Subject: Robot arm for our rental fleet

Hello,

We rent automation cells to small workshops for machine loading, assembly, gluing and screwdriving. We need a six-axis collaborative robot arm that works beside people without a fence. We would take 300 a year.

It must carry 10 kg, gripper included and rated at the tool face, at a reach of 1,455 mm from shoulder axis to wrist axis, and hold it there as long as the job needs. We want at least 200°/s on the three main axes and 300°/s on the wrist, ±0.05 mm repeatability, and at least 300° of turn each way at the base and the tool. It must stop when it touches someone (ISO 10218-1) and stay put with its load if the power fails.

Renters are not gentle. Arms get splashed with coolant, hosed down and knocked, in shops up to 40 °C, so we ask for IP67. Twelve signal conductors and one 6 mm air line must reach the gripper, with nothing outside to snag. Two fitters lift the arm, so 65 kg is the limit. Our depot must be able to change any joint's drive in half a day.

It has to fit what we own. The pedestals have four M16 threads on a 200 mm square and 8 mm dowels at 200 x 150 mm. Grippers follow ISO 9409-1-50-4-M6. Our cabinets supply 48 V DC, 2.23 kW in all, talk over CAN, and cut the 48 V at an emergency stop.

We can pay about €17,000 per arm without the cabinet.

I assume you have the usual machining, sheet metal and welding, with outside suppliers for castings of all kinds, forgings, extrusions, mouldings, printed parts, circuit boards and coatings.

Regards,
Fleet purchasing

# The design

## What 10 kg at full reach asks of each joint

I budget 10 kg for the upper arm, 10 for the elbow, 4.5 for the forearm and 2.5 for wrist and tool flange. The tool face stands 146 mm beyond the wrist axis, so the payload's lever is 1.60 m.

J2, the shoulder, then holds 9.81 × (10×0.40 + 10×0.86 + 4.5×1.31 + 2.5×1.50 + 10×1.60) = 375 N m. The same sum about the elbow gives 121 N m. J1 stands upright and only accelerates: the arm's inertia is about 48 kg m², so the rated 178 N m reach 200°/s in about 1 s.

| Joint | Steady need, N m | Rated / peak, N m | Strain wave reducer | Top speed |
|---|---|---|---|---|
| J1 | 0 | 178 / 390 | size 32, 100:1 | 240°/s, 4,040 rpm |
| J2 | 375 | 450 / 700 | size 40, 100:1 | 250°/s, 4,210 rpm |
| J3 | 121 | 178 / 390 | size 32, 100:1 | 240°/s, 4,040 rpm |
| J4 | 24 | 44 / 96 | size 20, 80:1 | 360°/s, 4,860 rpm |
| J5 | 16 | 44 / 96 | size 20, 80:1 | 360°/s, 4,860 rpm |
| J6 | 0, load centred | 21 / 44 | size 17, 50:1 | 720°/s, 6,120 rpm |

J2's motor gives 6 N m × 101 × 75%, or about 450 N m. On grease a size 40 reducer may turn at 4,000 rpm, which is 238°/s. That would satisfy the brief; I want the reserve up to 250°/s, so J2 runs in oil and has two oil plugs.

## Folding past itself, with nothing outside

| Choice | Taken | Rejected |
|---|---|---|
| Arm layout | upper arm beside the shoulder; elbow brings the forearm back over the base axis | both links in one plane: folded to 15°, their centre lines are 78 mm apart 300 mm from the elbow, but the half widths need 55 + 69 = 124 mm |
| Reducer | strain wave, hollow | planetary: 1 arcmin of backlash is 0.47 mm at 1.60 m |
| Curved links | hollow sand castings | milled from solid: the upper arm's block alone weighs over 100 kg |
| Contact sensing | motor current | a torque sensor in each joint: finer, but six more units against the price |

The elbow folds 165° to each side of straight. The other joints turn ±360°, which rules out simple hard stops; the controller holds the limits.

## One hollow stack, in four sizes

Each joint is a unit: output flange, reducer with its crossed roller bearing, frameless motor, brake, encoders and drive board. It goes into its casting from the seam side. J1 and J3 share a size, as do J4 and J5, which keeps down the part count and the depot's spares.

A slow output tube runs through the fast rotor shaft and, in J1 to J5, carries the cables. Its bore is 31 mm in J1 to J3 and 19 mm in J4 and J5. It also brings the output's angle to the rear, where a 19-bit encoder resolves 2π × 1,601 / 524,288 = 0.019 mm at the tool.

The brakes close without power. J2's holds 10 × 101 = 1,010 N m, 2.7 times its load.

## Getting heat out of a sealed arm

Holding the load takes 375 / 101 / 0.75 / 0.125 = 40 A in J2, and its board loses an estimated 20 W. Inside air can't carry that away. Soft pads therefore lead the heat from the board's underside into an aluminium heat plate, which passes the heat through brake, bearing plate and motor housing to the casting. I estimate the transistors at 111 °C in 40 °C air. A thermistor has J2's brake take over a hold from 105 °C, slows the arm from 110 °C and stops it at 120 °C.

## Links

The castings have 5 to 8 mm walls, but 4 mm at the wrist's nose, round J3's seat in the elbow and under the base's coloured ring, and about 3 mm at the rim of the head's opening, with webs at the joint seats. J3's torque enters the upper arm beside a large opening, so the rim there is 12 mm thick for a depth of 30 mm. Its peak stress is an estimated 59 MPa, still to be tested. Sand-cast A356-T6 endures only about 60 MPa in fatigue, so the rim's life must be worked out from the real load cycles, and the rim thickened if it falls short.

The forearm is straight, so drawn tube, Ø110 x 5, does it without a pattern. Holding the load puts 85 N m on its lower end: 85,000 / 41,400 mm³ = 2 MPa. Even J3's peak of 390 N m would make only 9 MPa, and beside a weld 6061 yields at about 110 MPa, so the flange can be welded.

| Pieces | Material | Process and what it asks |
|---|---|---|
| Base, shoulder, upper arm, elbow, head, wrist | aluminium A356, T6 | sand cast round a core; seats and seams milled |
| Six covers | PC-ABS V0 | injection moulded; drafted recesses and bosses |
| Forearm tube, flange, outlet pad | 6061-T6 | sawn or turned, welded; flange seat finished after welding |
| Coloured rings, nose ring, output cap | 6061-T6 | turned, painted |
| Motor housings, bearing plates, heat plates | 6061-T6 | turned; bearing seats cut in one chucking with their pilots |
| Output flanges; output tubes | 7075-T6; 6061-T6 | turned; drawn tube faced |
| Rotor shafts | 42CrMo4 | turned; seats ground in one holding |
| Tool flange; connector plate | stainless 303; 304 | turned; laser cut |
| Gaskets | silicone foam; solid silicone at the collar | cut from sheet |
| Drive boards | FR4 | etched, placed by machine |

At 300 a year, sand patterns suit the castings. The six cover moulds are the heavier tooling cost; they buy a flat rim, bosses and recesses in one shot.

## Keeping water out

A seal with two opposed lips closes each moving seam. Covers squeeze 1.5 mm foam to 1 mm. A steel sleeve round each of the 36 cover screws sets that gap, so the plastic can't creep under the screw.

## Feeds, cables and bought parts

The cabinet's 2,230 W at 48 V are 46 A, so three feeds enter on separate pairs of 25 A poles: one for J1, one for J2, one for J3 to J6. CAN runs from board to board. Twelve user conductors and the air line come out on the forearm.

Reducers, motors, brakes, encoders, bearings, seals and connectors are bought.

## Assembly and depot service

1. Build and run in each joint on the bench.
2. Set J1 in the base, add the shoulder, then J2 and the upper arm, bolted on through its lower opening.
3. Build the elbow with J3 and J4, and bolt it on through the upper opening.
4. Add forearm, head, J5, wrist, J6 and tool flange, feeding the cables through.
5. Close the covers, test for leaks, set the zeros.

To change a drive, the fitter opens the covers, unplugs the cables and unbolts the next link. He then takes out the seam's seal and the reducer's screws, and draws the unit out at the seam. J2 stands over J1's link bolts, the head over J4's and J6 over J5's, so these come off first. For J6 itself, the tool flange, the output cap and the nose ring come off.

## Check against the brief

| Target | Verdict |
|---|---|
| 10 kg at 1,455 mm | reach met: 810 + 645 mm. Every joint is within its rated torque by calculation; J1's bearing and J2's reducer are to be confirmed. With the load's centre 100 mm beyond the tool face, J4 needs about 32 of its 44 N m |
| Holding at 40 °C | to be tested; at 111 °C the arm would already slow, so from 105 °C J2's brake takes over the hold, which delays each restart; how far the tool sinks as the brake takes the load is to be tested against the ±0.05 mm |
| 200 and 300°/s | axis speeds met; missed when J2 lifts the full load straight out. That needs 375 × 3.49 = 1,310 W before losses, its feed gives 1,200 W, and after losses I expect a little over 100°/s. With the reducer's losses alone 200°/s takes 1,310 / 0.75 = 1,750 W, more than the motor's rated 1,400 W and most of the cabinet's supply: will the slower lift do for the buyer? |
| ±0.05 mm | to be tested |
| 300° each way | met by the joints: 360° at base and tool. Until they run inside, the gripper's lines must wind with the tool, and cable life in twist is to be tested |
| Stops on contact, ISO 10218-1 | to be tested; current sensing also feels reducer friction. Beside people the controller caps speed at the value where measured contact forces keep to ISO/TS 15066, which costs cycle time; that value must be measured before release; if friction hides too much, torque sensors must go in |
| Stays put without power | met by calculation at rest; a stop out of full speed is to be tested |
| IP67 | to be tested, and with a water jet as well, since IP67 covers immersion and not hosing |
| Coolant and knocks | to be tested on the 3 and 3.5 mm covers and their gaskets: coolant can crack PC-ABS and swell silicone foam; if it does, both need another material, and covers that break need thicker walls |
| Lines to the gripper, none outside | partly missed: they leave the forearm over 200 mm before the wrist axis and cross J5 and J6 outside. They must run on through both; two 6 mm lines need 12 mm and J6's bore is 10 mm, so J6 needs a wider one, with shaft, bearings and motor to suit, and a sealed outlet at the tool end; both are to be worked out. That adds weight, and a 50:1 reducer would leave J4 1 N m to spare, so J4 has J5's 80:1, which leaves 12 N m |
| 65 kg | not shown yet: the pieces add up to an estimated 59.5 kg, which leaves 5.5 kg for the wider J6, its outlet and the couplings in the lines; their mass is to be worked out, and the arm weighed |
| Drive changed in half a day | to be tested for J5 and J6; counted as missed for J1 to J4, since the user cable and the air line run in one piece from base to forearm and must be drawn back; both, like J3's feed, need a coupling at each joint they pass, and its size, place and hold are to be worked out |
| Pedestal and gripper | met: four Ø18 holes on 200 mm, Ø8 dowel holes at 200 x 150; Ø50 circle with four M6 |
| 48 V, 2.23 kW | met by calculation, through the controller, which caps J2, J3 and J5. While J2 lifts, the feeds would still draw 14 + 25 + 17 = 56 A, or 2.7 kW, for a short time, so the controller also holds all feeds together to 46 A, or 2,208 W. That leaves the other joints 21 of their 31 A, which slows them meanwhile |
| €17,000 | not costed; served by sand castings, shared joint sizes and no torque sensors; suppliers' prices for 300 a year must be added up before release |

J1's crossed roller bearing also carries the 375 N m as a tipping load. Its rating, and the life of J2's reducer under a steady 375 N m, are to be confirmed with the supplier.

Not yet in the model that follows:

- holding up release: the value of the speed cap beside people, J6's bore and outlet, couplings in the lines, the fatigue life of the upper arm's rim, the sum of the suppliers' prices
- for the buyer: J2's slow lift

design.py (build123d, millimetres) builds the pieces and their assembly, and ends with product, the parts list, where each made piece names the folder of its shop programs. Its other words: bodies: what moves as one, the first standing still; joins: how the copies of a body hold; joints: a tree, each at 0 in the pose drawn; couples: gears, screws, belts and cables; cables: drawn only; order: each copy with the way it comes from, and how far; show: about six seconds of the product at work; stands: false if it is held, hung or bolted down; mounted: what a wall, door or bench holds; yearly: how many are made in a year; spec: the ratings, loads, sizes and flows of such a product; drives: what moves each axis; tools: tool points with their payload; unit: two parts of one bought reducer or screw. Part 1 of 3:

FILE: design.py
"""Six-axis collaborative arm: 10 kg at 1455 mm, with six hollow strain wave joints."""
import math
from dataclasses import dataclass, replace
from functools import cache

from build123d import *


# ---------------------------------------------------------------- axes
SHOULDER_HEIGHT = 440
UPPER_ARM = 810
FOREARM = 645
WRIST_OFFSET = 145
TOOL_FACE = 146
ARM_LEAN, ELBOW_BEND, WRIST_BEND = 45, 90, 90
J1_SEAM, J2_SEAM, J3_SEAM, J4_SEAM, J5_SEAM, J6_SEAM = 320, 148, 60, 192, 63, 120
SEAM_GAP = 1

# ---------------------------------------------------------------- fits and threads
PILOT_PLAY = 0.06
GLUE_GAP, RING_GAP = 0.1, 0.25
DOWEL_FIT = 0.02  # so tight in the output flange, and so loose in the link
BEARING_PRESS, BEARING_PLAY = 0.01, 0.03  # a k5 journal; an outer ring that floats or is bonded
SEAL_PRESS, LIP_BITE, CORNER_GROOVE = 0.2, 0.4, 1.4  # the last in cords: an O-ring in such a corner is squeezed 18%
LEAD_IN = 0.5
PITCH = {2.5: 0.45, 3: 0.5, 4: 0.7, 5: 0.8, 6: 1, 8: 1.25, 16: 1.5}
TAP_DRILL = {2.5: 2.05, 3: 2.5, 4: 3.3, 5: 4.2, 6: 5, 8: 6.8, 16: 14.5}
CLEARANCE = {2.5: 2.9, 3: 3.4, 4: 4.5, 5: 5.5, 6: 6.6}
HEAD = {2.5: 4.5, 3: 5.5, 4: 7, 5: 8.5, 6: 10}  # ISO 4762
KEY = {2.5: 2, 3: 2.5, 4: 3, 5: 4, 6: 5}
DRILL_POINT = 118

# ---------------------------------------------------------------- base
FOOT_WIDTH, FOOT_THICK, FOOT_CORNER = 230, 19, 15
FOOT_BOLTS, FOOT_BOLT_D = 200, 18  # for M16 socket head screws (ISO 4762), whose heads clear the box
FOOT_SPOT_D, FOOT_SPOT_FLOOR = 25, 18  # a level seat for each head in the drafted foot
FOOT_DOWELS, FOOT_DOWEL_D = 150, 8
COLUMN_D, BASE_WALL, BASE_FILLET = 200, 8, 5
BOX_WIDTH, BOX_HEIGHT, BOX_BACK, BOX_CORNER = 174, 268, 195, 8
BASE_CROWN = 2.4  # draft across the foot and the box
BOX_RIM, BOX_SILL, BOX_WINDOW_CORNER = 13, 22, 10
PLATE_THICK, PLATE_FOOT, PLATE_EDGE, PLATE_CORNER = 2, 5, 1, 7
PLATE_SCREW_INSET, PLATE_SCREW_ROWS, PLATE_TAP = 6, 4, 8
PLATE_THREAD, PLATE_SCREW_LENGTH = 4, 12
PLATE_SPACER_D = 6  # the steel ring in the gasket round each screw
LOCK_WASHER = (4.4, 7.6, 2.2)  # bore, outside and height of a wedge-locking pair
INLET_X, INLET_UPPER, INLET_LOWER = 48, 115, 55
BASE_RING_SEAT, BASE_RING_HEIGHT = 192, 26

# ---------------------------------------------------------------- skins
# Each link is a bent tube, symmetric about its XZ plane. A row steers one section of it:
# inner edge x, z; outer edge x, z; half width; fullness (2 is an ellipse).
SHOULDER_ROWS = ((-100, -119, 100, -119, 100, 2), (-100, -114, 109, -93, 100, 2), (-100, -109, 144, -15, 109, 2),
                 (-101, -106, 153, 109, 119, 2.1), (-105, -105, 86, 160, 123, 2.1), (-112, -105, -65, 170, 118, 2.1),
                 (-130, -105, -123, 132, 108, 2), (-148, -105, -148, 105, 105, 2))
ARM_ROWS = ((-149, 105, -149, -105, 105, 2), (-158, 105, -189, -104, 106, 2), (-164, 108, -277, -109, 107, 2),
            (-166, 120, -309, -24, 107, 2.2), (-168, 160, -299, 105, 95, 2.5), (-173, 267, -292, 256, 75, 2.6),
            (-174, 415, -281, 416, 69, 2.6), (-173, 573, -279, 598, 68, 2.5), (-168, 686, -285, 759, 71, 2.4),
            (-156, 729, -304, 899, 75, 2.3), (-133, 736, -258, 972, 79, 2.2), (-97, 736, -125, 917, 77, 2.1),
            (-61, 735, -61, 885, 75, 2))
ELBOW_ROWS = ((-60, 75, -60, -75, 75, 2), (-59, 81, -40, -80, 77, 2), (-59, 90, 29, -95, 81, 2),
              (-59, 99, 108, -74, 84, 2.4), (-59, 110, 102, 24, 80, 2.2), (-59, 127, 94, 122, 73, 2),
              (-59, 150, 62, 150, 61, 2), (-59, 168, 59, 168, 59, 2))
HEAD_ROWS = ((-63, -50, -63, 50, 50, 2), (-61, -51, -51, 57, 52, 2), (-60, -53, -7, 59, 59, 2),
             (-60, -56, 48, 44, 68, 2), (-61, -60, 69, 0, 67, 2), (-62, -65, 65, -46, 65, 2),
             (-62, -72, 62, -67, 62, 2), (-62, -78, 62, -78, 62, 2))
WRIST_ROWS = ((81, 50, 81, -50, 50, 2), (66, 49, 60, -57, 49, 2), (51, 48, 7, -71, 50, 2),
              (48, 51, -39, -55, 49, 2), (47, 57, -43, 3, 49, 2), (47, 66, -46, 50, 48, 2),
              (47, 76, -47, 76, 47, 2))
SHOULDER_WALL, ARM_WALL, ELBOW_WALL, HEAD_WALL, WRIST_WALL = 7, 6, 6, 5, 5
ARM_RIM_WALL, ARM_RIM_DEPTH = 12, 30  # the rim that carries J3's torque round the upper arm's upper opening
SEAL_WEB, WEB_FILLET = 6, 3  # cast web behind a seam seal
PLUG_ROOM_D, PLUG_ROOM_HEIGHT = 20, 22  # cored into the elbow's web, for J4's mated motor plug and the bend of its wires
FAR = 400


@dataclass(frozen=True)
class Cover:
    """A cap cut from a link's skin by a slanted plane; its screws stand at (along the slant, +-across)."""
    rows: tuple
    slant: float
    offset: float
    screws: tuple
    thread: float
    wall: float
    centre_z: float = 0
    ribbed: tuple = ()  # screws that stand clear of the wall, and are tied to it by a rib
    gate_end: int = 1  # the end of the slant at which the melt comes in

    @property
    def plane(self):
        normal = Vector(1, 0, 0).rotate(Axis.Y, -self.slant)
        return Plane(Vector(0, 0, self.centre_z) + normal * self.offset, normal.rotate(Axis.Y, -90), normal)

    @property
    def spots(self):
        return [(t, side * y) for t, y in self.screws for side in ((1, -1) if y else (1,))]

    boss_d = property(lambda c: 3 * c.thread)
    rib = property(lambda c: 0.6 * c.wall)
    seat = property(lambda c: c.thread)
    screw_length = property(lambda c: 2 * c.thread + 4)
    tap_depth = property(lambda c: 2 * c.thread + 1)
    lug_depth = property(lambda c: 3 * c.thread + 2)


SHOULDER_COVER = Cover(SHOULDER_ROWS, 45, 21, ((-112, 54), (-22, 111), (76, 108)), 4, 3.5, gate_end=-1)
LOWER_COVER = Cover(ARM_ROWS, 197, 250, ((-174, 42), (-62, 88), (12, 42)), 4, 3.5)
UPPER_COVER = Cover(ARM_ROWS, 135, 162, ((36, 42), (84, 69), (160, 68), (227, 36)), 4, 3.5, UPPER_ARM)
ELBOW_COVER = Cover(ELBOW_ROWS, -18, 16, ((-66, 38), (6, 78), (91, 65), (137, 0)), 4, 3.5, ribbed=(3,), gate_end=-1)
HEAD_COVER = Cover(HEAD_ROWS, 19, 40, ((-60, 0), (13, 33)), 3, 3)
WRIST_COVER = Cover(WRIST_ROWS, 225, 0, ((-49, 20), (2, 43), (67, 22)), 3, 3)
GASKET_THICK, GASKET_GAP = 1.5, 1  # soft closed-cell silicone foam, free and fitted, under the covers and the connector plate
LIMITER_WALL, LIMITER_PRESS = 0.5, 0.05  # the steel sleeve round each cover screw
LUG_REACH, GATE_REACH = 22, 7
BOSS_DRAFT, RECESS_DRAFT, RIB_DRAFT = 1, 0.75, 0.75

# ---------------------------------------------------------------- pads, plugs and marks
PAD_LENGTH, PAD_WIDTH, PAD_PITCH, PAD_DRAFT, PAD_ROOT = 36, 14, 22, 5, 22
PAD_THREAD, PAD_TAP = 4, 5
SHOULDER_PAD = (-133, 114, 15, 90)  # x, top, z, turn
ARM_PAD = (-224, 78, 398, 0)
ELBOW_PAD = (-12, 70, 142, 0)
SHOULDER_PORT = (-112, 116, 41)  # x, top, z
ELBOW_PORT = (17, 78, 121)
PORT_BOSS_D, PORT_THREAD, PORT_PLUG_D, PORT_PLUG_HEAD, PORT_PLUG_LENGTH = 26, 16, 20, 2.5, 7
PORT_DEPTH = 19
HEAD_PORT = (0, 66, -11)
HEAD_PORT_THREAD, HEAD_PORT_SINK, HEAD_PLUG_LENGTH = 8, 18, 12
HEAD_BOSS_D, HEAD_BOSS_DEPTH = 22, 12
MARK_D, MARK_DEPTH, MARK_BITE = 3, 6, 0.5
HEAD_MARK_CIRCLE = 102  # the head flares behind its seam

# ---------------------------------------------------------------- forearm and tool end
NECK_END = ELBOW_ROWS[-1][1]
TUBE_D, TUBE_WALL = 110, 5
ELBOW_RING_D, ELBOW_RING_HEIGHT = 118, J4_SEAM - NECK_END
TUBE_START = J4_SEAM + SEAM_GAP
WELD_BEVEL = TUBE_WALL  # on the forearm flange; the weld fills it, and is milled flush with the tube's end
COLLAR_END, COLLAR_DEPTH, COLLAR_WEB, COLLAR_PLAY = HEAD_ROWS[-1][1], 23, 5, 0.3
COLLAR_GASKET, COLLAR_GAP = 2, 1.6
TUBE_LENGTH = FOREARM + COLLAR_END + COLLAR_DEPTH - COLLAR_GAP - TUBE_START
COLLAR_SCREWS, COLLAR_SCREW_Z, COLLAR_THREAD, COLLAR_SINK, COLLAR_SCREW_LENGTH = 10, -71, 4, 9, 12
COLLAR_R = 62
USER_SOCKET_Z, AIR_UNION_Z = 407, 440
OUTLET_Z, OUTLET_LENGTH, OUTLET_WIDTH, OUTLET_THICK, OUTLET_FLAT = 422, 64, 25, 8, 1.5
OUTLET_R = TUBE_D / 2 - OUTLET_FLAT + OUTLET_THICK
WRIST_END = WRIST_ROWS[-1][1]
WRIST_STEP_D, WRIST_RING_D, WRIST_RING_HEIGHT = 88, 95, 16
NOSE_D, NOSE_LIP, NOSE_BORE, NOSE_ROUND = 94, 6, 74, 4
NOSE_SCREWS, NOSE_THREAD, NOSE_SCREW_Z = 3, 3, -14
CAP_D, CAP_FACE, CAP_ROUND, CAP_BORE, CAP_SINK = 72, 138, 2, 19, 3.5
# Tool face to ISO 9409-1-50-4-M6
TOOL_D, TOOL_RECESS, TOOL_RECESS_DEPTH, TOOL_CIRCLE, TOOL_THREAD, TOOL_PIN = 63, 31.5, 6, 50, 6, 6
TOOL_SCREWS, TOOL_SCREW_CIRCLE, TOOL_SCREW, TOOL_SCREW_LENGTH, TOOL_SCALLOP, TOOL_SCREW_SEAT = 6, 27, 4, 8, 8, 8.5
TOOL_SPIGOT_D, TOOL_SPIGOT, TOOL_SPIGOT_RELIEF = 39, 3, 0.3  # the flange bears on the cap's face alone
TOOL_SLOT_LENGTH, TOOL_SLOT_DEPTH = 4, 5.5  # J6's dowel passes the cap and keys the flange in this slot, opposite the pin hole

# ---------------------------------------------------------------- joint modules
SPIGOT = 2.5
BEARING_LIP = 1.5
WAVE_WASHER = 0.5
CLIP_THICK, CLIP_GAP, CLIP_PLAY, CLIP_GROOVE, CLIP_DEPTH = 0.7, 2, 0.05, 0.8, 0.5  # the ring before the front bearing, which takes the wave generator's rearward thrust
CLIP_FREE = 0.985  # its free bore over its groove's diameter: it clings there at top speed
END_TURNS = 4
MOTOR_SCREWS, MOTOR_SCREW_START = 4, 45
LEAD_ANGLE = 60
STANDOFFS, STANDOFF_HEIGHT, STANDOFF_STUD = 3, 6, 10
ENCODER_DISC, ENCODER_GAP, READER_THICK = 3.5, 0.5, 2
BOARD_THICK = 1.6
HEAT_PLATE_THICK, READER_PLAY, LAND_CORNER = 5.5, 1, 1.5  # the play is across the encoder's reader and its arms
BRAKE_STEP, BRAKE_STEP_DEPTH, SKIRT_HEIGHT, SKIRT_PLAY = 1, 2, 1.5, 0.2  # the pilot on the brake's rim, and the heat plate's skirt round it
LEAD_SLOT_INSET = 4  # from the board's rim to the centre of the slot's end
LUG_RELIEF_D, LUG_RELIEF_R = 12, 40  # where a heat plate passes the lugs of the head's cover screws
THERMAL_PAD_THICK, THERMAL_PAD_GAP = 1.5, 1.2  # free and fitted
BUSH_WALL, BUSH_LENGTH, BUSH_RIM, GUIDE_WALL, GUIDE_PLAY, PLUG_SQUEEZE = 0.5, 8, 2, 1, 0.2, 1.5
OIL_PLUG_THREAD, OIL_PLUG_LENGTH, OIL_PLUG_CIRCLE = 8, 8, 68  # with the arm upright, J2 is filled at the upper plug until oil stands at the lower
GROOVE_DEPTH = 0.8  # in cords, of the O-ring grooves in a reducer's faces
LANES = {"power": 0, "bus": 70, "user": 150, "air": 240, "feed": 300}  # where each cable lies in a bore


@dataclass(frozen=True)
class Board:
    """A ring-shaped servo drive; sockets stand at (radius, angle), and cables of these diameters pass its hole at lane_r."""
    name: str
    kit: str  # of standoffs, screws and grommet
    d: float
    hole: float
    circle: float
    screw: float
    notch: float
    lane_r: float
    cables: tuple
    sockets: tuple

    def socket(self, name):
        return next((r, a) for n, r, a in self.sockets if n == name)


LARGE_BOARD = Board("Large", "Large", 84, 34, 74, 3, 10, 9, (("power", 6), ("bus", 4), ("user", 6), ("air", 6), ("feed", 7)),
                    (("motor", 37, 90), ("power in", 34, 166), ("power out", 33, 200), ("bus in", 36, 262), ("bus out", 36, 286), ("encoder", 36, 316), ("brake", 36, 342)))
HEAVY_BOARD = replace(LARGE_BOARD, name="Heavy", d=112, circle=100, notch=13,
                      sockets=(("motor", 47, 90), ("power in", 46, 180), ("bus in", 49, 264), ("bus out", 49, 284), ("encoder", 49, 312), ("brake", 49, 334)))
SMALL_BOARD = Board("Small", "Small", 60, 20, 52, 2.5, 8, 5.5, (("power", 4), ("bus", 3.5), ("user", 6), ("air", 6)),
                    (("motor", 25, 90), ("power in", 24, 160), ("power out", 24, 200), ("bus in", 25, 264), ("bus out", 25, 288), ("encoder", 25, 314), ("brake", 25, 338)))


@dataclass(frozen=True)
class Size:
    """One size of joint module. Z is its axis, 0 at the seam, and the output looks toward +Z."""
    name: int
    gear_d: float  # hat-type strain wave unit with its crossed roller bearing
    gear_circle: float
    gear_ring: float
    output_d: float
    output_circle: float
    output_proud: float
    sleeve_d: float
    cam_width: float
    screw: float
    cord: float  # of the O-rings
    back_groove: float  # bore of the O-ring groove in the flexspline's back
    face_groove: float  # and of that in the circular spline's face, if it has one
    gear_screw_length: float
    link_screw_length: float
    dowel: float
    dowel_length: float
    seam_seal: float
    seat_play: float  # of the module in its castings
    wall: float  # motor housing flange
    seat_ring: float  # tapped ring of the casting
    seat_bore: float
    flange: float  # output flange
    hub: float
    link_flange: float
    link_hole: float
    housing_d: float
    stator_d: float
    stator_length: float
    rotor_d: float
    bearing: tuple  # name, bore, outside, width
    rotor_seat: float
    nose_d: float
    nose_press: float  # under wave generator and brake hub: twice the tolerance of the ground seat
    shaft_bore: float
    shaft_seal: tuple  # outside, width
    nose_seal_d: float
    tube_d: float
    tube_wall: float
    brake_length: float
    motor_screw: float
    motor_screw_length: float
    lead_r: float
    lead_d: float
    board: Board
    land: tuple  # length and width of the heat plate's lands, and of their pads
    lands: tuple  # x, y and turn of each: as near under a half bridge as encoder and plug pins allow
    reliefs: tuple = ()  # angles

    gear_screws, output_screws = 12, 16
    groove = property(lambda s: CORNER_GROOVE * s.cord)
    gear_front = property(lambda s: -(s.seam_seal + s.screw + 2))
    gear_back = property(lambda s: s.gear_front - s.gear_ring)
    seat = property(lambda s: s.gear_back - s.wall)
    output_face = property(lambda s: s.gear_front + s.output_proud)
    flange_face = property(lambda s: s.output_face + s.flange)
    link_back = property(lambda s: s.flange_face + s.link_flange)
    spot_d = property(lambda s: s.output_circle + HEAD[s.screw] + 3)
    sleeve_bore = property(lambda s: s.sleeve_d - 2)
    spline_bore = property(lambda s: s.sleeve_d + 0.5)
    cam_front = property(lambda s: s.output_face - SPIGOT - 1.5)
    cam_back = property(lambda s: s.cam_front - s.cam_width)
    journal = property(lambda s: s.bearing[1])
    bearing_d = property(lambda s: s.bearing[2])
    bearing_width = property(lambda s: s.bearing[3])
    race_d = property(lambda s: s.journal + (s.bearing_d - s.journal) / 3)
    lip_bore = property(lambda s: math.ceil(s.race_d + 1))
    seal_width = property(lambda s: s.shaft_seal[1])
    clip_wall = property(lambda s: s.seat + s.bearing_width + CLIP_THICK + CLIP_PLAY)
    clip_groove = property(lambda s: (s.journal - 2 * CLIP_DEPTH, s.clip_wall - CLIP_GROOVE, s.clip_wall))  # diameter, from, to
    clip_d = property(lambda s: math.floor(s.race_d))
    hub_front = property(lambda s: s.seat + s.bearing_width + BEARING_LIP + s.seal_width)
    stator_front = property(lambda s: s.seat - 2)
    housing_end = property(lambda s: s.stator_front - s.stator_length - SPIGOT - 1)
    rear_bearing = property(lambda s: s.housing_end + SPIGOT - s.bearing_width)
    plate_back = property(lambda s: s.rear_bearing - WAVE_WASHER - 2)
    brake_back = property(lambda s: s.plate_back - s.brake_length)
    shaft_end = property(lambda s: s.brake_back - ENCODER_GAP - ENCODER_DISC)
    shaft_nose = property(lambda s: s.output_face - SPIGOT + s.seal_width)
    reader_back = property(lambda s: s.shaft_end - ENCODER_GAP - READER_THICK)
    tube_end = property(lambda s: s.reader_back - ENCODER_GAP - ENCODER_DISC)
    tube_front = property(lambda s: s.flange_face + s.hub - 2)
    tube_bore = property(lambda s: s.tube_d - 2 * s.tube_wall)
    board_face = property(lambda s: s.reader_back - STANDOFF_HEIGHT)
    motor_circle = property(lambda s: (s.housing_d + s.stator_d) / 2)
    brake_pilot = property(lambda s: s.housing_d - 2 * BRAKE_STEP)
    heat_plate_back = property(lambda s: s.brake_back - HEAT_PLATE_THICK)
    reader_d = property(lambda s: s.nose_d + 14)
    reader_foot = property(lambda s: 2 * s.board.screw + 1)
    land_face = property(lambda s: s.board_face + THERMAL_PAD_GAP)


SIZE_40 = Size(40, gear_d=170, gear_circle=158, gear_ring=33, output_d=135, output_circle=122, output_proud=20, sleeve_d=102, cam_width=16,
               screw=6, cord=1.5, back_groove=140, face_groove=106, gear_screw_length=55, link_screw_length=30, dowel=5, dowel_length=16,
               seam_seal=8, seat_play=0.14, wall=8, seat_ring=16, seat_bore=140, flange=10, hub=8, link_flange=10, link_hole=90, housing_d=131, stator_d=115, stator_length=44, rotor_d=72,
               bearing=("6809", 45, 58, 7), rotor_seat=48, nose_d=42, nose_press=0.04, shaft_bore=37, shaft_seal=(55, 4), nose_seal_d=52, tube_d=35, tube_wall=2,
               brake_length=22, motor_screw=4, motor_screw_length=45, lead_r=50, lead_d=10, board=HEAVY_BOARD,
               land=(20, 10), lands=((-33, 21.5, 0), (0, 36.5, 0), (33, 21.5, 0)))
SIZE_32 = Size(32, gear_d=142, gear_circle=132, gear_ring=28, output_d=110, output_circle=100, output_proud=16, sleeve_d=82, cam_width=13,
               screw=5, cord=1, back_groove=114, face_groove=86, gear_screw_length=45, link_screw_length=25, dowel=5, dowel_length=16,
               seam_seal=7, seat_play=0.12, wall=6, seat_ring=12, seat_bore=116, flange=8, hub=8, link_flange=9, link_hole=72, housing_d=110, stator_d=94, stator_length=32, rotor_d=62,
               bearing=("6809", 45, 58, 7), rotor_seat=48, nose_d=42, nose_press=0.04, shaft_bore=37, shaft_seal=(55, 4), nose_seal_d=52, tube_d=35, tube_wall=2,
               brake_length=20, motor_screw=4, motor_screw_length=40, lead_r=40, lead_d=7, board=LARGE_BOARD,
               land=(14, 6), lands=((-25, 20, 51), (0, 32, 0), (25.5, 19.5, -53)))
SIZE_20 = Size(20, gear_d=90, gear_circle=84, gear_ring=19, output_d=70, output_circle=62, output_proud=14, sleeve_d=51, cam_width=8,
               screw=3, cord=1, back_groove=72, face_groove=54, gear_screw_length=30, link_screw_length=20, dowel=3, dowel_length=12,
               seam_seal=6, seat_play=0.1, wall=5, seat_ring=9, seat_bore=77, flange=7, hub=6, link_flange=7, link_hole=44, housing_d=74, stator_d=60, stator_length=26, rotor_d=39,
               bearing=("6706", 30, 37, 4), rotor_seat=32, nose_d=28, nose_press=0.03, shaft_bore=23.5, shaft_seal=(37, 4), nose_seal_d=35, tube_d=22, tube_wall=1.5,
               brake_length=14, motor_screw=3, motor_screw_length=30, lead_r=25, lead_d=5, board=SMALL_BOARD,
               land=(8, 6), lands=((-19, 16, 50), (20, 15, -53)), reliefs=(56, -56))
SIZE_17 = Size(17, gear_d=80, gear_circle=74, gear_ring=18, output_d=60, output_circle=54, output_proud=14, sleeve_d=44, cam_width=7,
               screw=3, cord=1, back_groove=62, face_groove=0, gear_screw_length=30, link_screw_length=16, dowel=3, dowel_length=20,
               seam_seal=6, seat_play=0.1, wall=5, seat_ring=10, seat_bore=67, flange=5, hub=5, link_flange=6.5, link_hole=CAP_BORE, housing_d=64, stator_d=50, stator_length=26, rotor_d=30,
               bearing=("6704", 20, 27, 4), rotor_seat=22, nose_d=18, nose_press=0.025, shaft_bore=13.5, shaft_seal=(28, 4), nose_seal_d=24, tube_d=12, tube_wall=1,
               brake_length=14, motor_screw=3, motor_screw_length=30, lead_r=20.5, lead_d=5, board=SMALL_BOARD,
               land=(8, 6), lands=((-16.5, 11.5, 55), (0, 20, 0), (17.5, 10.5, -59)))
SPOT_FACE = 2  # depth of the spot face under a link's bolts
SPOT_CUTTER = 4

# ---------------------------------------------------------------- connectors: panel hole, body, height above the panel
POWER_INLET = (25, 32, 26)
DATA_INLET = (20, 26, 22)
USER_SOCKET = (16, 21, 17)
AIR_UNION = (12, 16, 20)
WASHER_THICK, WASHER_GAP = 1, 0.8  # their sealing washers, free and fitted


# ================================================================ frames
def facing(origin, normal):
    """A joint face of a link, with its X in the link's plane of symmetry."""
    return Plane(origin, (0, 0, 1) if normal[0] else (1, 0, 0), normal)


UP, LEFT = (0, 0, 1), (-1, 0, 0)
J1_IN_BASE, J1_IN_SHOULDER = facing((0, 0, J1_SEAM), UP), facing((0, 0, J1_SEAM - SHOULDER_HEIGHT), UP)
J2_IN_SHOULDER = J2_IN_ARM = facing((-J2_SEAM, 0, 0), LEFT)
J3_IN_ELBOW, J3_IN_ARM = facing((-J3_SEAM, 0, 0), LEFT), facing((-J3_SEAM, 0, UPPER_ARM), LEFT)
J4_IN_ELBOW = facing((0, 0, J4_SEAM), UP)
J4_MODULE = J4_IN_ELBOW.location * Rot(0, 0, 180)
J5_IN_HEAD, J5_IN_WRIST = facing((-J5_SEAM, 0, 0), LEFT), facing((WRIST_OFFSET - J5_SEAM, 0, 0), LEFT)
J6_IN_WRIST = facing((0, 0, J6_SEAM), UP)
BOX_FACE = Plane((0, BOX_BACK, 0), (-1, 0, 0), (0, 1, 0))
PLATE_WIDTH, PLATE_TOP = BOX_WIDTH - 2 * PLATE_EDGE, BOX_HEIGHT - PLATE_EDGE
INLETS = (((-INLET_X, INLET_UPPER), POWER_INLET), ((INLET_X, INLET_UPPER), DATA_INLET),
          ((INLET_X, INLET_LOWER), USER_SOCKET), ((-INLET_X, INLET_LOWER), AIR_UNION))
OUTLETS = ((USER_SOCKET_Z, USER_SOCKET), (AIR_UNION_Z, AIR_UNION))


def polar(r, angle):
    return r * math.cos(math.radians(angle)), r * math.sin(math.radians(angle))


def bolt_circle(d, count, start=None):
    return [polar(d / 2, (180 / count if start is None else start) + k * 360 / count) for k in range(count)]


def plate_screws():
    x, low, high = PLATE_WIDTH / 2 - PLATE_SCREW_INSET, PLATE_FOOT + PLATE_SCREW_INSET + 2, PLATE_TOP - PLATE_SCREW_INSET
    rows = [low + k * (high - low) / (PLATE_SCREW_ROWS - 1) for k in range(PLATE_SCREW_ROWS)]
    return [(side * x, z) for z in rows for side in (1, -1)] + [(0, low), (0, high)]


def flanks(x, top, z, turn=0):
    """The same place on both flanks of a link, looking outward."""
    return [Plane((x, side * top, z), Vector(1, 0, 0).rotate(Axis.Y, turn), (0, side, 0)) for side in (1, -1)]


def collar_places(z):
    return [Plane((x, y, z), (0, 0, 1), (x, y, 0)) for x, y in bolt_circle(2 * COLLAR_R, COLLAR_SCREWS, 0)]


def tube_port(z):
    return facing((-OUTLET_R, 0, z), LEFT)


def nose_places():
    return [Plane((x, y, NOSE_SCREW_Z), (0, 0, 1), (x, y, 0)) for x, y in bolt_circle(NOSE_D, NOSE_SCREWS, 180)]


# ================================================================ shapes that features are made of
def turned(points, breaks=(), size=LEAD_IN, rounds=(), radius=0):
    """A body of revolution about Z from corners (diameter, z); breaks and rounds name the corners that are chamfered and filleted."""
    with BuildPart() as body:
        with BuildSketch(Plane.XZ) as half:
            Polygon(*[(d / 2, z) for d, z in points], align=None)
            corner = lambda k: half.vertices().sort_by_distance((points[k][0] / 2, points[k][1], 0))[0]
            if breaks:
                chamfer([corner(k) for k in breaks], size)
            if rounds:
                fillet([corner(k) for k in rounds], radius)
        revolve(axis=Axis.Z)
    return body.part


def rod(d, z0, z1):
    return Solid.make_cylinder(d / 2, abs(z1 - z0), Plane.XY.offset(min(z0, z1)))


def ring(bore, d, z0, z1):
    return turned([(bore, z0), (d, z0), (d, z1), (bore, z1)])


def drilled_depth(thread, depth):
    return depth + math.ceil(3 * PITCH[thread])


@cache
def tapped(thread, depth):
    """A blind tapped hole that goes down from z = 0."""
    core, floor = TAP_DRILL[thread], -drilled_depth(thread, depth)
    point = core / 2 / math.tan(math.radians(DRILL_POINT / 2))
    return turned([(0, 0), (0, floor - point), (core, floor), (core, -depth), (thread, -depth), (thread, 0)])


def at_spots(plane, spots, shape, z=0):
    return [plane.location * Pos(x, y, z) * shape for x, y in spots]


def slab(plane, z0, z1, d=FAR):
    return plane.location * rod(d, z0, z1)


def steered(rows, u):
    """The row at u, 0 to 1, on the cubic B-spline whose control rows are given."""
    spans = len(rows) - 3
    knots = [0] * 3 + [k / spans for k in range(spans + 1)] + [1] * 3
    first = min(int(u * spans), spans - 1)
    near = [list(row) for row in rows[first:first + 4]]
    for level in (1, 2, 3):
        for k in range(3, level - 1, -1):
            share = (u - knots[first + k]) / (knots[first + k + 4 - level] - knots[first + k])
            near[k] = [a + (b - a) * share for a, b in zip(near[k - 1], near[k])]
    return near[3]


def link_section(rows, u, wall):
    """One section of a bent tube, drawn in by wall."""
    row, before, after = steered(rows, u), steered(rows, max(u - 0.01, 0)), steered(rows, min(u + 0.01, 1))
    edges = [Vector(row[k], 0, row[k + 1]) for k in (0, 2)]
    inward = [Vector(after[k + 1] - before[k + 1], 0, before[k] - after[k]).normalized() for k in (0, 2)]
    hand = math.copysign(wall, (edges[1] - edges[0]).dot(inward[0] + inward[1]))
    inner, outer = edges[0] + inward[0] * hand, edges[1] - inward[1] * hand
    middle, reach, width, fullness, quarters = (inner + outer) / 2, (outer - inner) / 2, Vector(0, row[4] - wall, 0), row[5], []
    for a, b in ((reach, width), (width, -reach), (-reach, -width), (-width, reach)):
        points = [middle + (a * c + b * s) / (abs(c) ** fullness + abs(s) ** fullness) ** (1 / fullness) for c, s in (polar(1, 15 * k) for k in range(7))]
        quarters.append(Edge.make_spline(points, [b * (math.pi / 12), a * (-math.pi / 12)], parameters=list(range(7)), scale=False))
    return Face(Wire(quarters))


@cache
def skin(rows, wall=0):
    """A link's outer body, or with wall the room in it."""
    count = 4 * (len(rows) - 3)
    with BuildPart() as body:
        loft([link_section(rows, k / count, wall) for k in range(count + 1)])
    return body.part


def beyond(cover, z=0):
    """All that lies on a cover's side of its seam."""
    t = (cover.screws[0][0] + cover.screws[-1][0]) / 2
    return cover.plane.location * Pos(t, 0) * rod(FAR, z, FAR / 2)


def lugs(cover, z0, z1, draft=0, ribbed=()):
    """A boss round each cover screw, run out into the wall."""
    middle = (cover.screws[0][0] + cover.screws[-1][0]) / 2
    with BuildPart() as bosses:
        with BuildSketch(cover.plane.offset(z0)):
            for t, y in cover.spots:
                outward = Pos(t, y) * Rot(0, 0, math.degrees(math.atan2(2 * y, t - middle)))
                if cover.screws.index((t, abs(y))) in ribbed:
                    with Locations(outward):
                        Circle(cover.boss_d / 2)
                        Rectangle(LUG_REACH + cover.boss_d, cover.rib, align=(Align.MIN, Align.CENTER))
                else:
                    with Locations(outward * Pos(LUG_REACH / 2, 0)):
                        SlotCenterToCenter(LUG_REACH, cover.boss_d)
        extrude(amount=z1 - z0, taper=-draft)
    return bosses.part


def pad(place):
    with BuildPart() as boss:
        with BuildSketch(place):
            SlotOverall(PAD_LENGTH, PAD_WIDTH)
        extrude(amount=-PAD_ROOT, taper=-PAD_DRAFT)
    return boss.part


def port_boss(place):
    flare = 2 * PAD_ROOT * math.tan(math.radians(PAD_DRAFT))
    return place.location * turned([(0, 0), (0, -PAD_ROOT), (PORT_BOSS_D + flare, -PAD_ROOT), (PORT_BOSS_D, 0)])


PAD_SPOTS = ((PAD_PITCH / 2, 0), (-PAD_PITCH / 2, 0))


def pad_holes(where):
    return [hole for place in flanks(*where) for hole in at_spots(place, PAD_SPOTS, tapped(PAD_THREAD, PAD_TAP))]


def port_holes(where):
    return [place.location * rod(PORT_THREAD, 0, -PORT_DEPTH) for place in flanks(*where)]


def cover_holes(cover):
    return at_spots(cover.plane, cover.spots, tapped(cover.thread, cover.tap_depth))


def zero_mark(plane, d, z0, z1, side=-1):
    """The notch at a seam that a joint's zero is read by."""
    across = plane.y_dir.Y * side * (d / 2 - MARK_BITE)
    return plane.location * Pos(0, across) * rod(MARK_D, z0, z1)


def seat_bore(plane, s):
    """The bore that takes a module and its seam seal."""
    return plane.location * turned([(0, 0), (0, s.seat), (s.gear_d, s.seat), (s.gear_d, -LEAD_IN), (s.gear_d + 2 * LEAD_IN, 0)])


def seat_tap_depth(s):
    depth = s.gear_screw_length - s.gear_ring - s.wall + 2
    return depth if depth < s.seat_ring else s.seat_ring + 3


def seat_holes(plane, s):
    return at_spots(plane, bolt_circle(s.gear_circle, s.gear_screws), tapped(s.screw, seat_tap_depth(s)), s.seat)


def seat_webs(plane, s):
    """The two cast webs that hold a module: one at the seal, one at the screws."""
    return [slab(plane, FAR / 10, -s.seam_seal - SEAL_WEB), slab(plane, s.seat + SEAL_WEB, s.seat - s.seat_ring)]


def seat_way(plane, s):
    return plane.location * rod(s.seat_bore, s.seat + 1, s.seat - s.seat_ring - 4)


def link_web(plane, s):
    return slab(plane, -FAR / 10, s.link_back + SPOT_FACE, 2 * s.gear_d)


def cored(hollow, *webs):
    """The room in a casting, less the webs (plane, solids) that cross it; each runs into the wall with a fillet."""
    with BuildPart() as room:
        add(hollow)
        for plane, solids in webs:
            for solid in solids:
                add(solid, mode=Mode.SUBTRACT)
                for z in {round(plane.to_local_coords(f.center()).Z, 2) for f in solid.faces().filter_by(plane)}:
                    corners = [e for f in room.faces().filter_by(plane) if abs(plane.to_local_coords(f.center()).Z - z) < 0.01 for e in f.edges()]
                    if corners:
                        fillet(corners, WEB_FILLET)
    return room.part


def link_socket(plane, s):
    """The recess that takes a module's output flange, the cable hole, and the spot face for the bolts."""
    mouth, top = s.output_d + 2 * LEAD_IN, s.link_back + SPOT_CUTTER
    return plane.location * turned([(0, SEAM_GAP), (mouth, SEAM_GAP), (s.output_d, SEAM_GAP + LEAD_IN), (s.output_d, s.flange_face), (s.link_hole, s.flange_face),
                                    (s.link_hole, s.link_back), (s.spot_d, s.link_back), (s.spot_d, top), (0, top)])


def output_holes(plane, s, z0, z1, dowel_play=0):
    bolts = at_spots(plane, bolt_circle(s.output_circle, s.output_screws), rod(CLEARANCE[s.screw], z0, z1))
    return bolts + at_spots(plane, [(s.output_circle / 2, 0)], rod(s.dowel + dowel_play, z0, z1))


def link_holes(plane, s):
    return output_holes(plane, s, s.flange_face, s.link_back, DOWEL_FIT)


# ================================================================ castings
def box_outline():
    with BuildSketch() as outline:
        half = BOX_WIDTH / 2
        Polygon((-half, 0), (half, 0), (half, BOX_HEIGHT), (0, BOX_HEIGHT + BASE_CROWN), (-half, BOX_HEIGHT), align=None)
        fillet(outline.vertices().group_by(Axis.Y)[1], BOX_CORNER)
    return outline.sketch


def foot_outline():
    with BuildSketch() as outline:
        with Locations((0, (BOX_BACK - FOOT_WIDTH / 2) / 2)):
            RectangleRounded(FOOT_WIDTH, BOX_BACK + FOOT_WIDTH / 2, FOOT_CORNER)
    return outline.sketch


def base_body():
    outline, box = foot_outline(), box_outline()
    with BuildPart() as body:
        with BuildSketch(BOX_FACE):
            half = FOOT_WIDTH / 2
            Polygon((-half, 0), (half, 0), (half, FOOT_THICK), (0, FOOT_THICK + BASE_CROWN), (-half, FOOT_THICK), align=None)
        extrude(amount=-BOX_BACK - FOOT_WIDTH / 2)
        extrude(outline, BOX_HEIGHT, mode=Mode.INTERSECT)
        extrude(BOX_FACE * box, BOX_BACK, dir=(0, -1, 0))
        flare, step = COLUMN_D + 3 * BASE_FILLET, J1_SEAM - BASE_RING_HEIGHT
        add(turned([(0, BASE_WALL), (flare, BASE_WALL), (flare, FOOT_THICK), (COLUMN_D, FOOT_THICK + BASE_FILLET), (COLUMN_D, step), (BASE_RING_SEAT, step),
                    (BASE_RING_SEAT, J1_SEAM), (0, J1_SEAM)], rounds=[3], radius=BASE_FILLET))
    return body.part


def base_room():
    s, roof = SIZE_32, J1_SEAM + SIZE_32.seat - SIZE_32.seat_ring
    with BuildPart() as room:
        add(cored(rod(COLUMN_D - 2 * BASE_WALL, 0, J1_SEAM), (J1_IN_BASE, [*seat_webs(J1_IN_BASE, s), slab(Plane.XY, -1, BASE_WALL)])))
        with BuildSketch(BOX_FACE.offset(-BOX_RIM)):
            with Locations((0, (BASE_WALL + roof) / 2)):
                RectangleRounded(BOX_WIDTH - 2 * BASE_WALL, roof - BASE_WALL, BASE_FILLET)
        extrude(amount=BOX_RIM - BOX_BACK)
        fillet(room.edges().group_by(Axis.Y)[-1], WEB_FILLET)
        with BuildSketch(BOX_FACE):
            with Locations((0, (BOX_SILL + BOX_HEIGHT - BOX_RIM) / 2)):
                RectangleRounded(BOX_WIDTH - 2 * BOX_RIM, BOX_HEIGHT - BOX_RIM - BOX_SILL, BOX_WINDOW_CORNER)
        extrude(amount=-BOX_RIM)
        add(seat_way(J1_IN_BASE, s))
    return room.part


def make_base():
    bolt = turned([(0, 0), (FOOT_BOLT_D, 0), (FOOT_BOLT_D, FOOT_SPOT_FLOOR), (FOOT_SPOT_D, FOOT_SPOT_FLOOR), (FOOT_SPOT_D, FOOT_THICK + 1), (0, FOOT_THICK + 1)])
    with BuildPart() as base:
        add(base_body())
        add(base_room(), mode=Mode.SUBTRACT)
        add([seat_bore(J1_IN_BASE, SIZE_32), *seat_holes(J1_IN_BASE, SIZE_32)], mode=Mode.SUBTRACT)
        with GridLocations(FOOT_BOLTS, FOOT_BOLTS, 2, 2):
            add(bolt, mode=Mode.SUBTRACT)
        with GridLocations(FOOT_BOLTS, FOOT_DOWELS, 2, 2):
            add(rod(FOOT_DOWEL_D, 0, FOOT_THICK + BASE_CROWN), mode=Mode.SUBTRACT)
        add(at_spots(BOX_FACE, plate_screws(), tapped(PLATE_THREAD, PLATE_TAP)), mode=Mode.SUBTRACT)
    return base.part


def shoulder_body():
    with BuildPart() as body:
        add(skin(SHOULDER_ROWS))
        add([pad(place) for place in flanks(*SHOULDER_PAD)])
        add([port_boss(place) for place in flanks(*SHOULDER_PORT)])
    return body.part


def shoulder_room():
    with BuildPart() as room:
        add(cored(skin(SHOULDER_ROWS, SHOULDER_WALL), (J1_IN_SHOULDER, [link_web(J1_IN_SHOULDER, SIZE_32)]), (J2_IN_SHOULDER, seat_webs(J2_IN_SHOULDER, SIZE_40))))
        add(lugs(SHOULDER_COVER, -SHOULDER_COVER.lug_depth, PAD_ROOT), mode=Mode.SUBTRACT)
        add(seat_way(J2_IN_SHOULDER, SIZE_40))
    return room.part


def make_shoulder():
    with BuildPart() as shoulder:
        add(shoulder_body())
        add(beyond(SHOULDER_COVER), mode=Mode.SUBTRACT)
        add(shoulder_room(), mode=Mode.SUBTRACT)
        add([seat_bore(J2_IN_SHOULDER, SIZE_40), link_socket(J1_IN_SHOULDER, SIZE_32)], mode=Mode.SUBTRACT)
        add([*seat_holes(J2_IN_SHOULDER, SIZE_40), *link_holes(J1_IN_SHOULDER, SIZE_32), *cover_holes(SHOULDER_COVER)], mode=Mode.SUBTRACT)
        add([*pad_holes(SHOULDER_PAD), *port_holes(SHOULDER_PORT)], mode=Mode.SUBTRACT)
        add([zero_mark(J1_IN_SHOULDER, COLUMN_D, 0, SEAM_GAP + MARK_DEPTH), zero_mark(J2_IN_SHOULDER, 2 * SHOULDER_ROWS[-1][4], 1, -MARK_DEPTH)], mode=Mode.SUBTRACT)
    return shoulder.part


def arm_body():
    with BuildPart() as body:
        add(skin(ARM_ROWS))
        add([pad(place) for place in flanks(*ARM_PAD)])
    return body.part


def arm_room():
    lower = link_web(J2_IN_ARM, SIZE_40) & slab(J2_IN_ARM, -FAR, FAR, 2 * ARM_ROWS[0][4] + ARM_WALL)
    thick_rim = beyond(UPPER_COVER, -ARM_RIM_DEPTH) - beyond(UPPER_COVER, PAD_ROOT) - skin(ARM_ROWS, ARM_RIM_WALL)
    with BuildPart() as room:
        add(cored(skin(ARM_ROWS, ARM_WALL), (J2_IN_ARM, [lower]), (J3_IN_ARM, [link_web(J3_IN_ARM, SIZE_32)])))
        for cover in (LOWER_COVER, UPPER_COVER):
            add(lugs(cover, -cover.lug_depth, PAD_ROOT), mode=Mode.SUBTRACT)
        add(thick_rim, mode=Mode.SUBTRACT)
        step = room.faces().filter_by(UPPER_COVER.plane).sort_by(Axis(UPPER_COVER.plane.origin, UPPER_COVER.plane.z_dir))[0]
        fillet(step.outer_wire().edges(), WEB_FILLET)
    return room.part


def make_upper_arm():
    with BuildPart() as arm:
        add(arm_body())
        add([beyond(LOWER_COVER), beyond(UPPER_COVER)], mode=Mode.SUBTRACT)
        add(arm_room(), mode=Mode.SUBTRACT)
        add([link_socket(J2_IN_ARM, SIZE_40), link_socket(J3_IN_ARM, SIZE_32)], mode=Mode.SUBTRACT)
        add([*link_holes(J2_IN_ARM, SIZE_40), *link_holes(J3_IN_ARM, SIZE_32), *cover_holes(LOWER_COVER), *cover_holes(UPPER_COVER), *pad_holes(ARM_PAD)], mode=Mode.SUBTRACT)
        add([zero_mark(plane, 2 * row[4], 0, SEAM_GAP + MARK_DEPTH) for plane, row in ((J2_IN_ARM, ARM_ROWS[0]), (J3_IN_ARM, ARM_ROWS[-1]))], mode=Mode.SUBTRACT)
    return arm.part


def elbow_body():
    with BuildPart() as body:
        add(skin(ELBOW_ROWS))
        add(rod(TUBE_D, NECK_END, J4_SEAM))
        add([pad(place) for place in flanks(*ELBOW_PAD)])
        add([port_boss(place) for place in flanks(*ELBOW_PORT)])
    return body.part


def plug_room(s):
    """The room over a module's motor socket."""
    board_top = s.board_face - BOARD_THICK
    end = board_top - PLUG_ROOM_HEIGHT
    return Pos(*polar(*s.board.socket("motor"))) * turned([(0, end), (PLUG_ROOM_D, end), (PLUG_ROOM_D, board_top), (0, board_top)], rounds=[1], radius=WEB_FILLET)

def elbow_room():
    below_neck = slab(Plane.XY, -FAR, SIZE_32.gear_d / 2 + ELBOW_WALL + 1)
    with BuildPart() as room:
        add(cored(skin(ELBOW_ROWS, ELBOW_WALL), (J4_IN_ELBOW, [slab(J4_IN_ELBOW, 0, SIZE_20.seat - SIZE_20.seat_ring - ELBOW_WALL)])))
        add([web & below_neck for web in seat_webs(J3_IN_ELBOW, SIZE_32)], mode=Mode.SUBTRACT)
        add(lugs(ELBOW_COVER, -ELBOW_COVER.lug_depth, PAD_ROOT), mode=Mode.SUBTRACT)
        add([seat_way(J3_IN_ELBOW, SIZE_32), slab(J4_IN_ELBOW, SIZE_20.seat + 1, SIZE_20.seat - 2 * SIZE_20.seat_ring, SIZE_20.seat_bore)])
        add(J4_MODULE * plug_room(SIZE_20))
    return room.part


def make_elbow():
    with BuildPart() as elbow:
        add(elbow_body())
        add(beyond(ELBOW_COVER), mode=Mode.SUBTRACT)
        add(elbow_room(), mode=Mode.SUBTRACT)
        add([seat_bore(J3_IN_ELBOW, SIZE_32), seat_bore(J4_IN_ELBOW, SIZE_20)], mode=Mode.SUBTRACT)
        add([*seat_holes(J3_IN_ELBOW, SIZE_32), *seat_holes(J4_IN_ELBOW, SIZE_20), *cover_holes(ELBOW_COVER)], mode=Mode.SUBTRACT)
        add([*pad_holes(ELBOW_PAD), *port_holes(ELBOW_PORT)], mode=Mode.SUBTRACT)
    return elbow.part


def head_room():
    """The cover's seam crosses the wall at a slant; a square mouth takes off the knife edge that this leaves."""
    s, floor, seam = SIZE_20, COLLAR_END + COLLAR_DEPTH, HEAD_COVER.plane
    mouth = (skin(HEAD_ROWS, HEAD_COVER.wall) & beyond(HEAD_COVER)).faces().filter_by(seam)[0]
    with BuildPart() as room:
        extrude(mouth, HEAD_WALL, both=True)
        add(slab(Plane.XY, -FAR, floor + COLLAR_WEB + WEB_FILLET + 1), mode=Mode.SUBTRACT)
        add(cored(skin(HEAD_ROWS, HEAD_WALL), (Plane.XY, [slab(Plane.XY, -FAR, floor + COLLAR_WEB)])))
        add(rod(TUBE_D - 2 * TUBE_WALL, floor - 1, floor + COLLAR_WEB + 1))
        add([slab(J5_IN_HEAD, FAR / 10, s.seat - s.seat_ring), lugs(HEAD_COVER, -HEAD_COVER.lug_depth, PAD_ROOT)], mode=Mode.SUBTRACT)
        boss = turned([(0, 0), (0, -HEAD_BOSS_DEPTH), (HEAD_BOSS_D, -HEAD_BOSS_DEPTH), (HEAD_BOSS_D + 2, 0)])
        add([place.location * boss for place in flanks(*HEAD_PORT)], mode=Mode.SUBTRACT)
        add(seat_way(J5_IN_HEAD, s))
    return room.part


def sunk_hole(d, sink, depth):
    """A hole with a 90 degree countersink of that diameter at z = 0, carried up through a curved face."""
    return turned([(0, 3), (0, -depth), (d, -depth), (d, (d - sink) / 2), (sink + 6, 3)])


def make_head():
    bore, floor = TUBE_D + COLLAR_PLAY, COLLAR_END + COLLAR_DEPTH
    with BuildPart() as head:
        add(skin(HEAD_ROWS))
        add(beyond(HEAD_COVER), mode=Mode.SUBTRACT)
        add(head_room(), mode=Mode.SUBTRACT)
        add([seat_bore(J5_IN_HEAD, SIZE_20), turned([(0, COLLAR_END), (bore + 2 * LEAD_IN, COLLAR_END), (bore, COLLAR_END + LEAD_IN), (bore, floor), (0, floor)])], mode=Mode.SUBTRACT)
        add([*seat_holes(J5_IN_HEAD, SIZE_20), *cover_holes(HEAD_COVER)], mode=Mode.SUBTRACT)
        add([place.location * sunk_hole(CLEARANCE[COLLAR_THREAD], COLLAR_SINK, 2 * TUBE_WALL) for place in collar_places(COLLAR_SCREW_Z)], mode=Mode.SUBTRACT)
        add([place.location * sunk_hole(HEAD_PORT_THREAD, HEAD_PORT_SINK, HEAD_BOSS_DEPTH + 1) for place in flanks(*HEAD_PORT)], mode=Mode.SUBTRACT)
        add(zero_mark(J5_IN_HEAD, HEAD_MARK_CIRCLE, 1, -MARK_DEPTH, 1), mode=Mode.SUBTRACT)
    return head.part


def wrist_body():
    with BuildPart() as body:
        add(skin(WRIST_ROWS))
        add(rod(WRIST_STEP_D, WRIST_END, J6_SEAM))
    return body.part


def wrist_room():
    s = SIZE_17
    with BuildPart() as room:
        add(cored(skin(WRIST_ROWS, WRIST_WALL), (J5_IN_WRIST, [link_web(J5_IN_WRIST, SIZE_20)]), (J6_IN_WRIST, [slab(J6_IN_WRIST, 0, s.seat - s.seat_ring - 2)])))
        add(lugs(WRIST_COVER, -WRIST_COVER.lug_depth, PAD_ROOT), mode=Mode.SUBTRACT)
        add(slab(J6_IN_WRIST, s.seat + 1, s.brake_back, s.seat_bore))
    return room.part


def make_wrist():
    with BuildPart() as wrist:
        add(wrist_body())
        add(beyond(WRIST_COVER), mode=Mode.SUBTRACT)
        add(wrist_room(), mode=Mode.SUBTRACT)
        add([seat_bore(J6_IN_WRIST, SIZE_17), link_socket(J5_IN_WRIST, SIZE_20)], mode=Mode.SUBTRACT)
        add([*seat_holes(J6_IN_WRIST, SIZE_17), *link_holes(J5_IN_WRIST, SIZE_20), *cover_holes(WRIST_COVER)], mode=Mode.SUBTRACT)
        add(zero_mark(J5_IN_WRIST, 2 * WRIST_ROWS[0][4], 0, SEAM_GAP + MARK_DEPTH, 1), mode=Mode.SUBTRACT)
    return wrist.part


# ================================================================ covers and gaskets
def laid_flat(cover):
    """Puts a cover on its rim at z = 0."""
    return cover.plane.offset(GASKET_GAP).location.inverse()


def limiter_d(thread): return CLEARANCE[thread] + 2 * LIMITER_WALL


@cache
def cover_dome(cover):
    """A cover's outside, with the recesses of its screws."""
    hole, floor, top = limiter_d(cover.thread), HEAD[cover.thread] + 1, FAR / 3
    mouth = floor + 2 * (top - cover.seat) * math.tan(math.radians(RECESS_DRAFT))
    recess = turned([(0, -1), (hole, -1), (hole, cover.seat), (floor, cover.seat), (mouth, top), (0, top)])
    with BuildPart() as dome:
        add(laid_flat(cover) * (skin(cover.rows) & beyond(cover, GASKET_GAP)))
        add(at_spots(Plane.XY, cover.spots, recess), mode=Mode.SUBTRACT)
    return dome.part


@cache
def cover_room(cover):
    with BuildPart() as room:
        add(skin(cover.rows, cover.wall))
        add(beyond(cover, -1), mode=Mode.INTERSECT)
        add(lugs(cover, -2, FAR / 3, BOSS_DRAFT, cover.ribbed), mode=Mode.SUBTRACT)
    return laid_flat(cover) * room.part


@cache
def cover_shell(cover):
    with BuildPart() as shell:
        add(cover_dome(cover))
        add(cover_room(cover), mode=Mode.SUBTRACT)
    return shell.part


def rim(cover):
    return cover_shell(cover).faces().filter_by(Plane.XY).sort_by(Axis.Z)[0]


def gate_wall(cover):
    """Where the inside of the rim lies at a cover's gated end."""
    opening = rim(cover).inner_wires().sort_by(SortBy.LENGTH)[-1].bounding_box()
    return opening.max.X if cover.gate_end > 0 else opening.min.X


@cache
def cover_core(cover):
    """The room in a cover, less the rib under which the melt comes in, out of sight and clear of the gasket."""
    with BuildPart() as room:
        add(cover_room(cover))
        with BuildSketch():
            with Locations((gate_wall(cover), 0)):
                SlotOverall(2 * GATE_REACH, cover.rib)
        extrude(amount=FAR / 3, taper=-RIB_DRAFT, mode=Mode.SUBTRACT)
    return room.part


def moulded(cover):
    with BuildPart() as shell:
        add(cover_dome(cover))
        add(cover_core(cover), mode=Mode.SUBTRACT)
    return shell.part


def gasket(cover):
    with BuildPart() as sheet:
        extrude(rim(cover), GASKET_THICK, dir=(0, 0, 1))
    return sheet.part


def make_shoulder_cover(): return moulded(SHOULDER_COVER)
def make_lower_arm_cover(): return moulded(LOWER_COVER)
def make_upper_arm_cover(): return moulded(UPPER_COVER)
def make_elbow_cover(): return moulded(ELBOW_COVER)
def make_head_cover(): return moulded(HEAD_COVER)
def make_wrist_cover(): return moulded(WRIST_COVER)
def make_shoulder_gasket(): return gasket(SHOULDER_COVER)
def make_lower_arm_gasket(): return gasket(LOWER_COVER)
def make_upper_arm_gasket(): return gasket(UPPER_COVER)
def make_elbow_gasket(): return gasket(ELBOW_COVER)
def make_head_gasket(): return gasket(HEAD_COVER)
def make_wrist_gasket(): return gasket(WRIST_COVER)


def plate_outline():
    with BuildSketch() as outline:
        with Locations((0, (PLATE_FOOT + PLATE_TOP) / 2)):
            RectangleRounded(PLATE_WIDTH, PLATE_TOP - PLATE_FOOT, PLATE_CORNER)
        with Locations(plate_screws()):
            Circle(CLEARANCE[PLATE_THREAD] / 2, mode=Mode.SUBTRACT)
    return outline.sketch


def make_connector_plate():
    outline = plate_outline()
    with BuildPart() as plate:
        extrude(outline, PLATE_THICK)
        for spot, (hole, _, _) in INLETS:
            with Locations(spot):
                Hole(hole / 2 + 0.1)
    return plate.part


def make_plate_gasket():
    outline = plate_outline()
    with BuildPart() as sheet:
        with BuildSketch():
            add(outline)
            with Locations(plate_screws()):
                Circle(PLATE_SPACER_D / 2, mode=Mode.SUBTRACT)
            with Locations((0, (BOX_SILL + BOX_HEIGHT - BOX_RIM) / 2)):
                RectangleRounded(BOX_WIDTH - 2 * BOX_RIM, BOX_HEIGHT - BOX_RIM - BOX_SILL, BOX_WINDOW_CORNER, mode=Mode.SUBTRACT)
        extrude(amount=GASKET_THICK)
    return sheet.part


# ================================================================ rings, forearm and tool end
def band(seat, d, height):
    return turned([(seat + RING_GAP, 0), (d, 0), (d, height), (seat + RING_GAP, height)], breaks=(0, 1, 2, 3))


def make_base_ring():
    with BuildPart() as red:
        add(band(BASE_RING_SEAT, COLUMN_D, BASE_RING_HEIGHT))
        add(zero_mark(Plane.XY, COLUMN_D, BASE_RING_HEIGHT - MARK_DEPTH, BASE_RING_HEIGHT), mode=Mode.SUBTRACT)
    return red.part


def make_elbow_ring(): return band(TUBE_D, ELBOW_RING_D, ELBOW_RING_HEIGHT)
def make_wrist_ring(): return band(WRIST_STEP_D, WRIST_RING_D, WRIST_RING_HEIGHT)


def make_forearm_tube():
    with BuildPart() as tube:
        add(ring(TUBE_D - 2 * TUBE_WALL, TUBE_D, TUBE_START, TUBE_START + TUBE_LENGTH))
        add([place.location * rod(COLLAR_THREAD, 0, -3 * TUBE_WALL) for place in collar_places(FOREARM + COLLAR_SCREW_Z)], mode=Mode.SUBTRACT)
        with BuildSketch(tube_port(OUTLET_Z)):
            Rectangle(OUTLET_LENGTH + 1, 2 * OUTLET_WIDTH)
        extrude(amount=-OUTLET_THICK, mode=Mode.SUBTRACT)
        add([tube_port(z).location * rod(unit[0] + 1, 0, -OUTLET_THICK - 2 * TUBE_WALL) for z, unit in OUTLETS], mode=Mode.SUBTRACT)
    return tube.part


def make_outlet_pad():
    """The flat that the user socket and the air union seal on."""
    with BuildPart() as block:
        with BuildSketch():
            Rectangle(OUTLET_LENGTH, OUTLET_WIDTH)
        extrude(amount=-OUTLET_THICK)
        for z, unit in OUTLETS:
            with Locations((z - OUTLET_Z, 0)):
                Hole(unit[0] / 2)
    return block.part


def make_collar_gasket():
    with BuildPart() as sheet:
        with BuildSketch():
            Circle(TUBE_D / 2)
            Circle(TUBE_D / 2 - TUBE_WALL, mode=Mode.SUBTRACT)
        extrude(amount=COLLAR_GASKET)
    return sheet.part


def forearm_flange_body(stock=0):
    """Pilot and bolting face keep their stock until the flange is welded in."""
    s, d = SIZE_20, TUBE_D - 2 * TUBE_WALL - COLLAR_PLAY
    pilot, face = s.output_d - 2 * stock, s.flange_face - stock
    return turned([(pilot, SEAM_GAP), (d - 2 * WELD_BEVEL, SEAM_GAP), (d, SEAM_GAP + WELD_BEVEL), (d, s.link_back), (s.link_hole, s.link_back), (s.link_hole, face), (pilot, face)],
                  breaks=(0, 3, 4, 5))


def make_forearm_flange():
    with BuildPart() as flange:
        add(forearm_flange_body())
        add(link_holes(Plane.XY, SIZE_20), mode=Mode.SUBTRACT)
    return flange.part


def make_nose_ring():
    start, bore, end = WRIST_END + WRIST_RING_HEIGHT - J6_SEAM, WRIST_STEP_D + RING_GAP, NOSE_LIP
    with BuildPart() as nose:
        add(turned([(bore, start), (NOSE_D, start), (NOSE_D, end), (NOSE_BORE, end), (NOSE_BORE, LEAD_IN), (bore, LEAD_IN)], breaks=(0, 1, 3), rounds=[2], radius=NOSE_ROUND))
        add([place.location * rod(NOSE_THREAD, 1, -2 * NOSE_THREAD) for place in nose_places()], mode=Mode.SUBTRACT)
    return nose.part
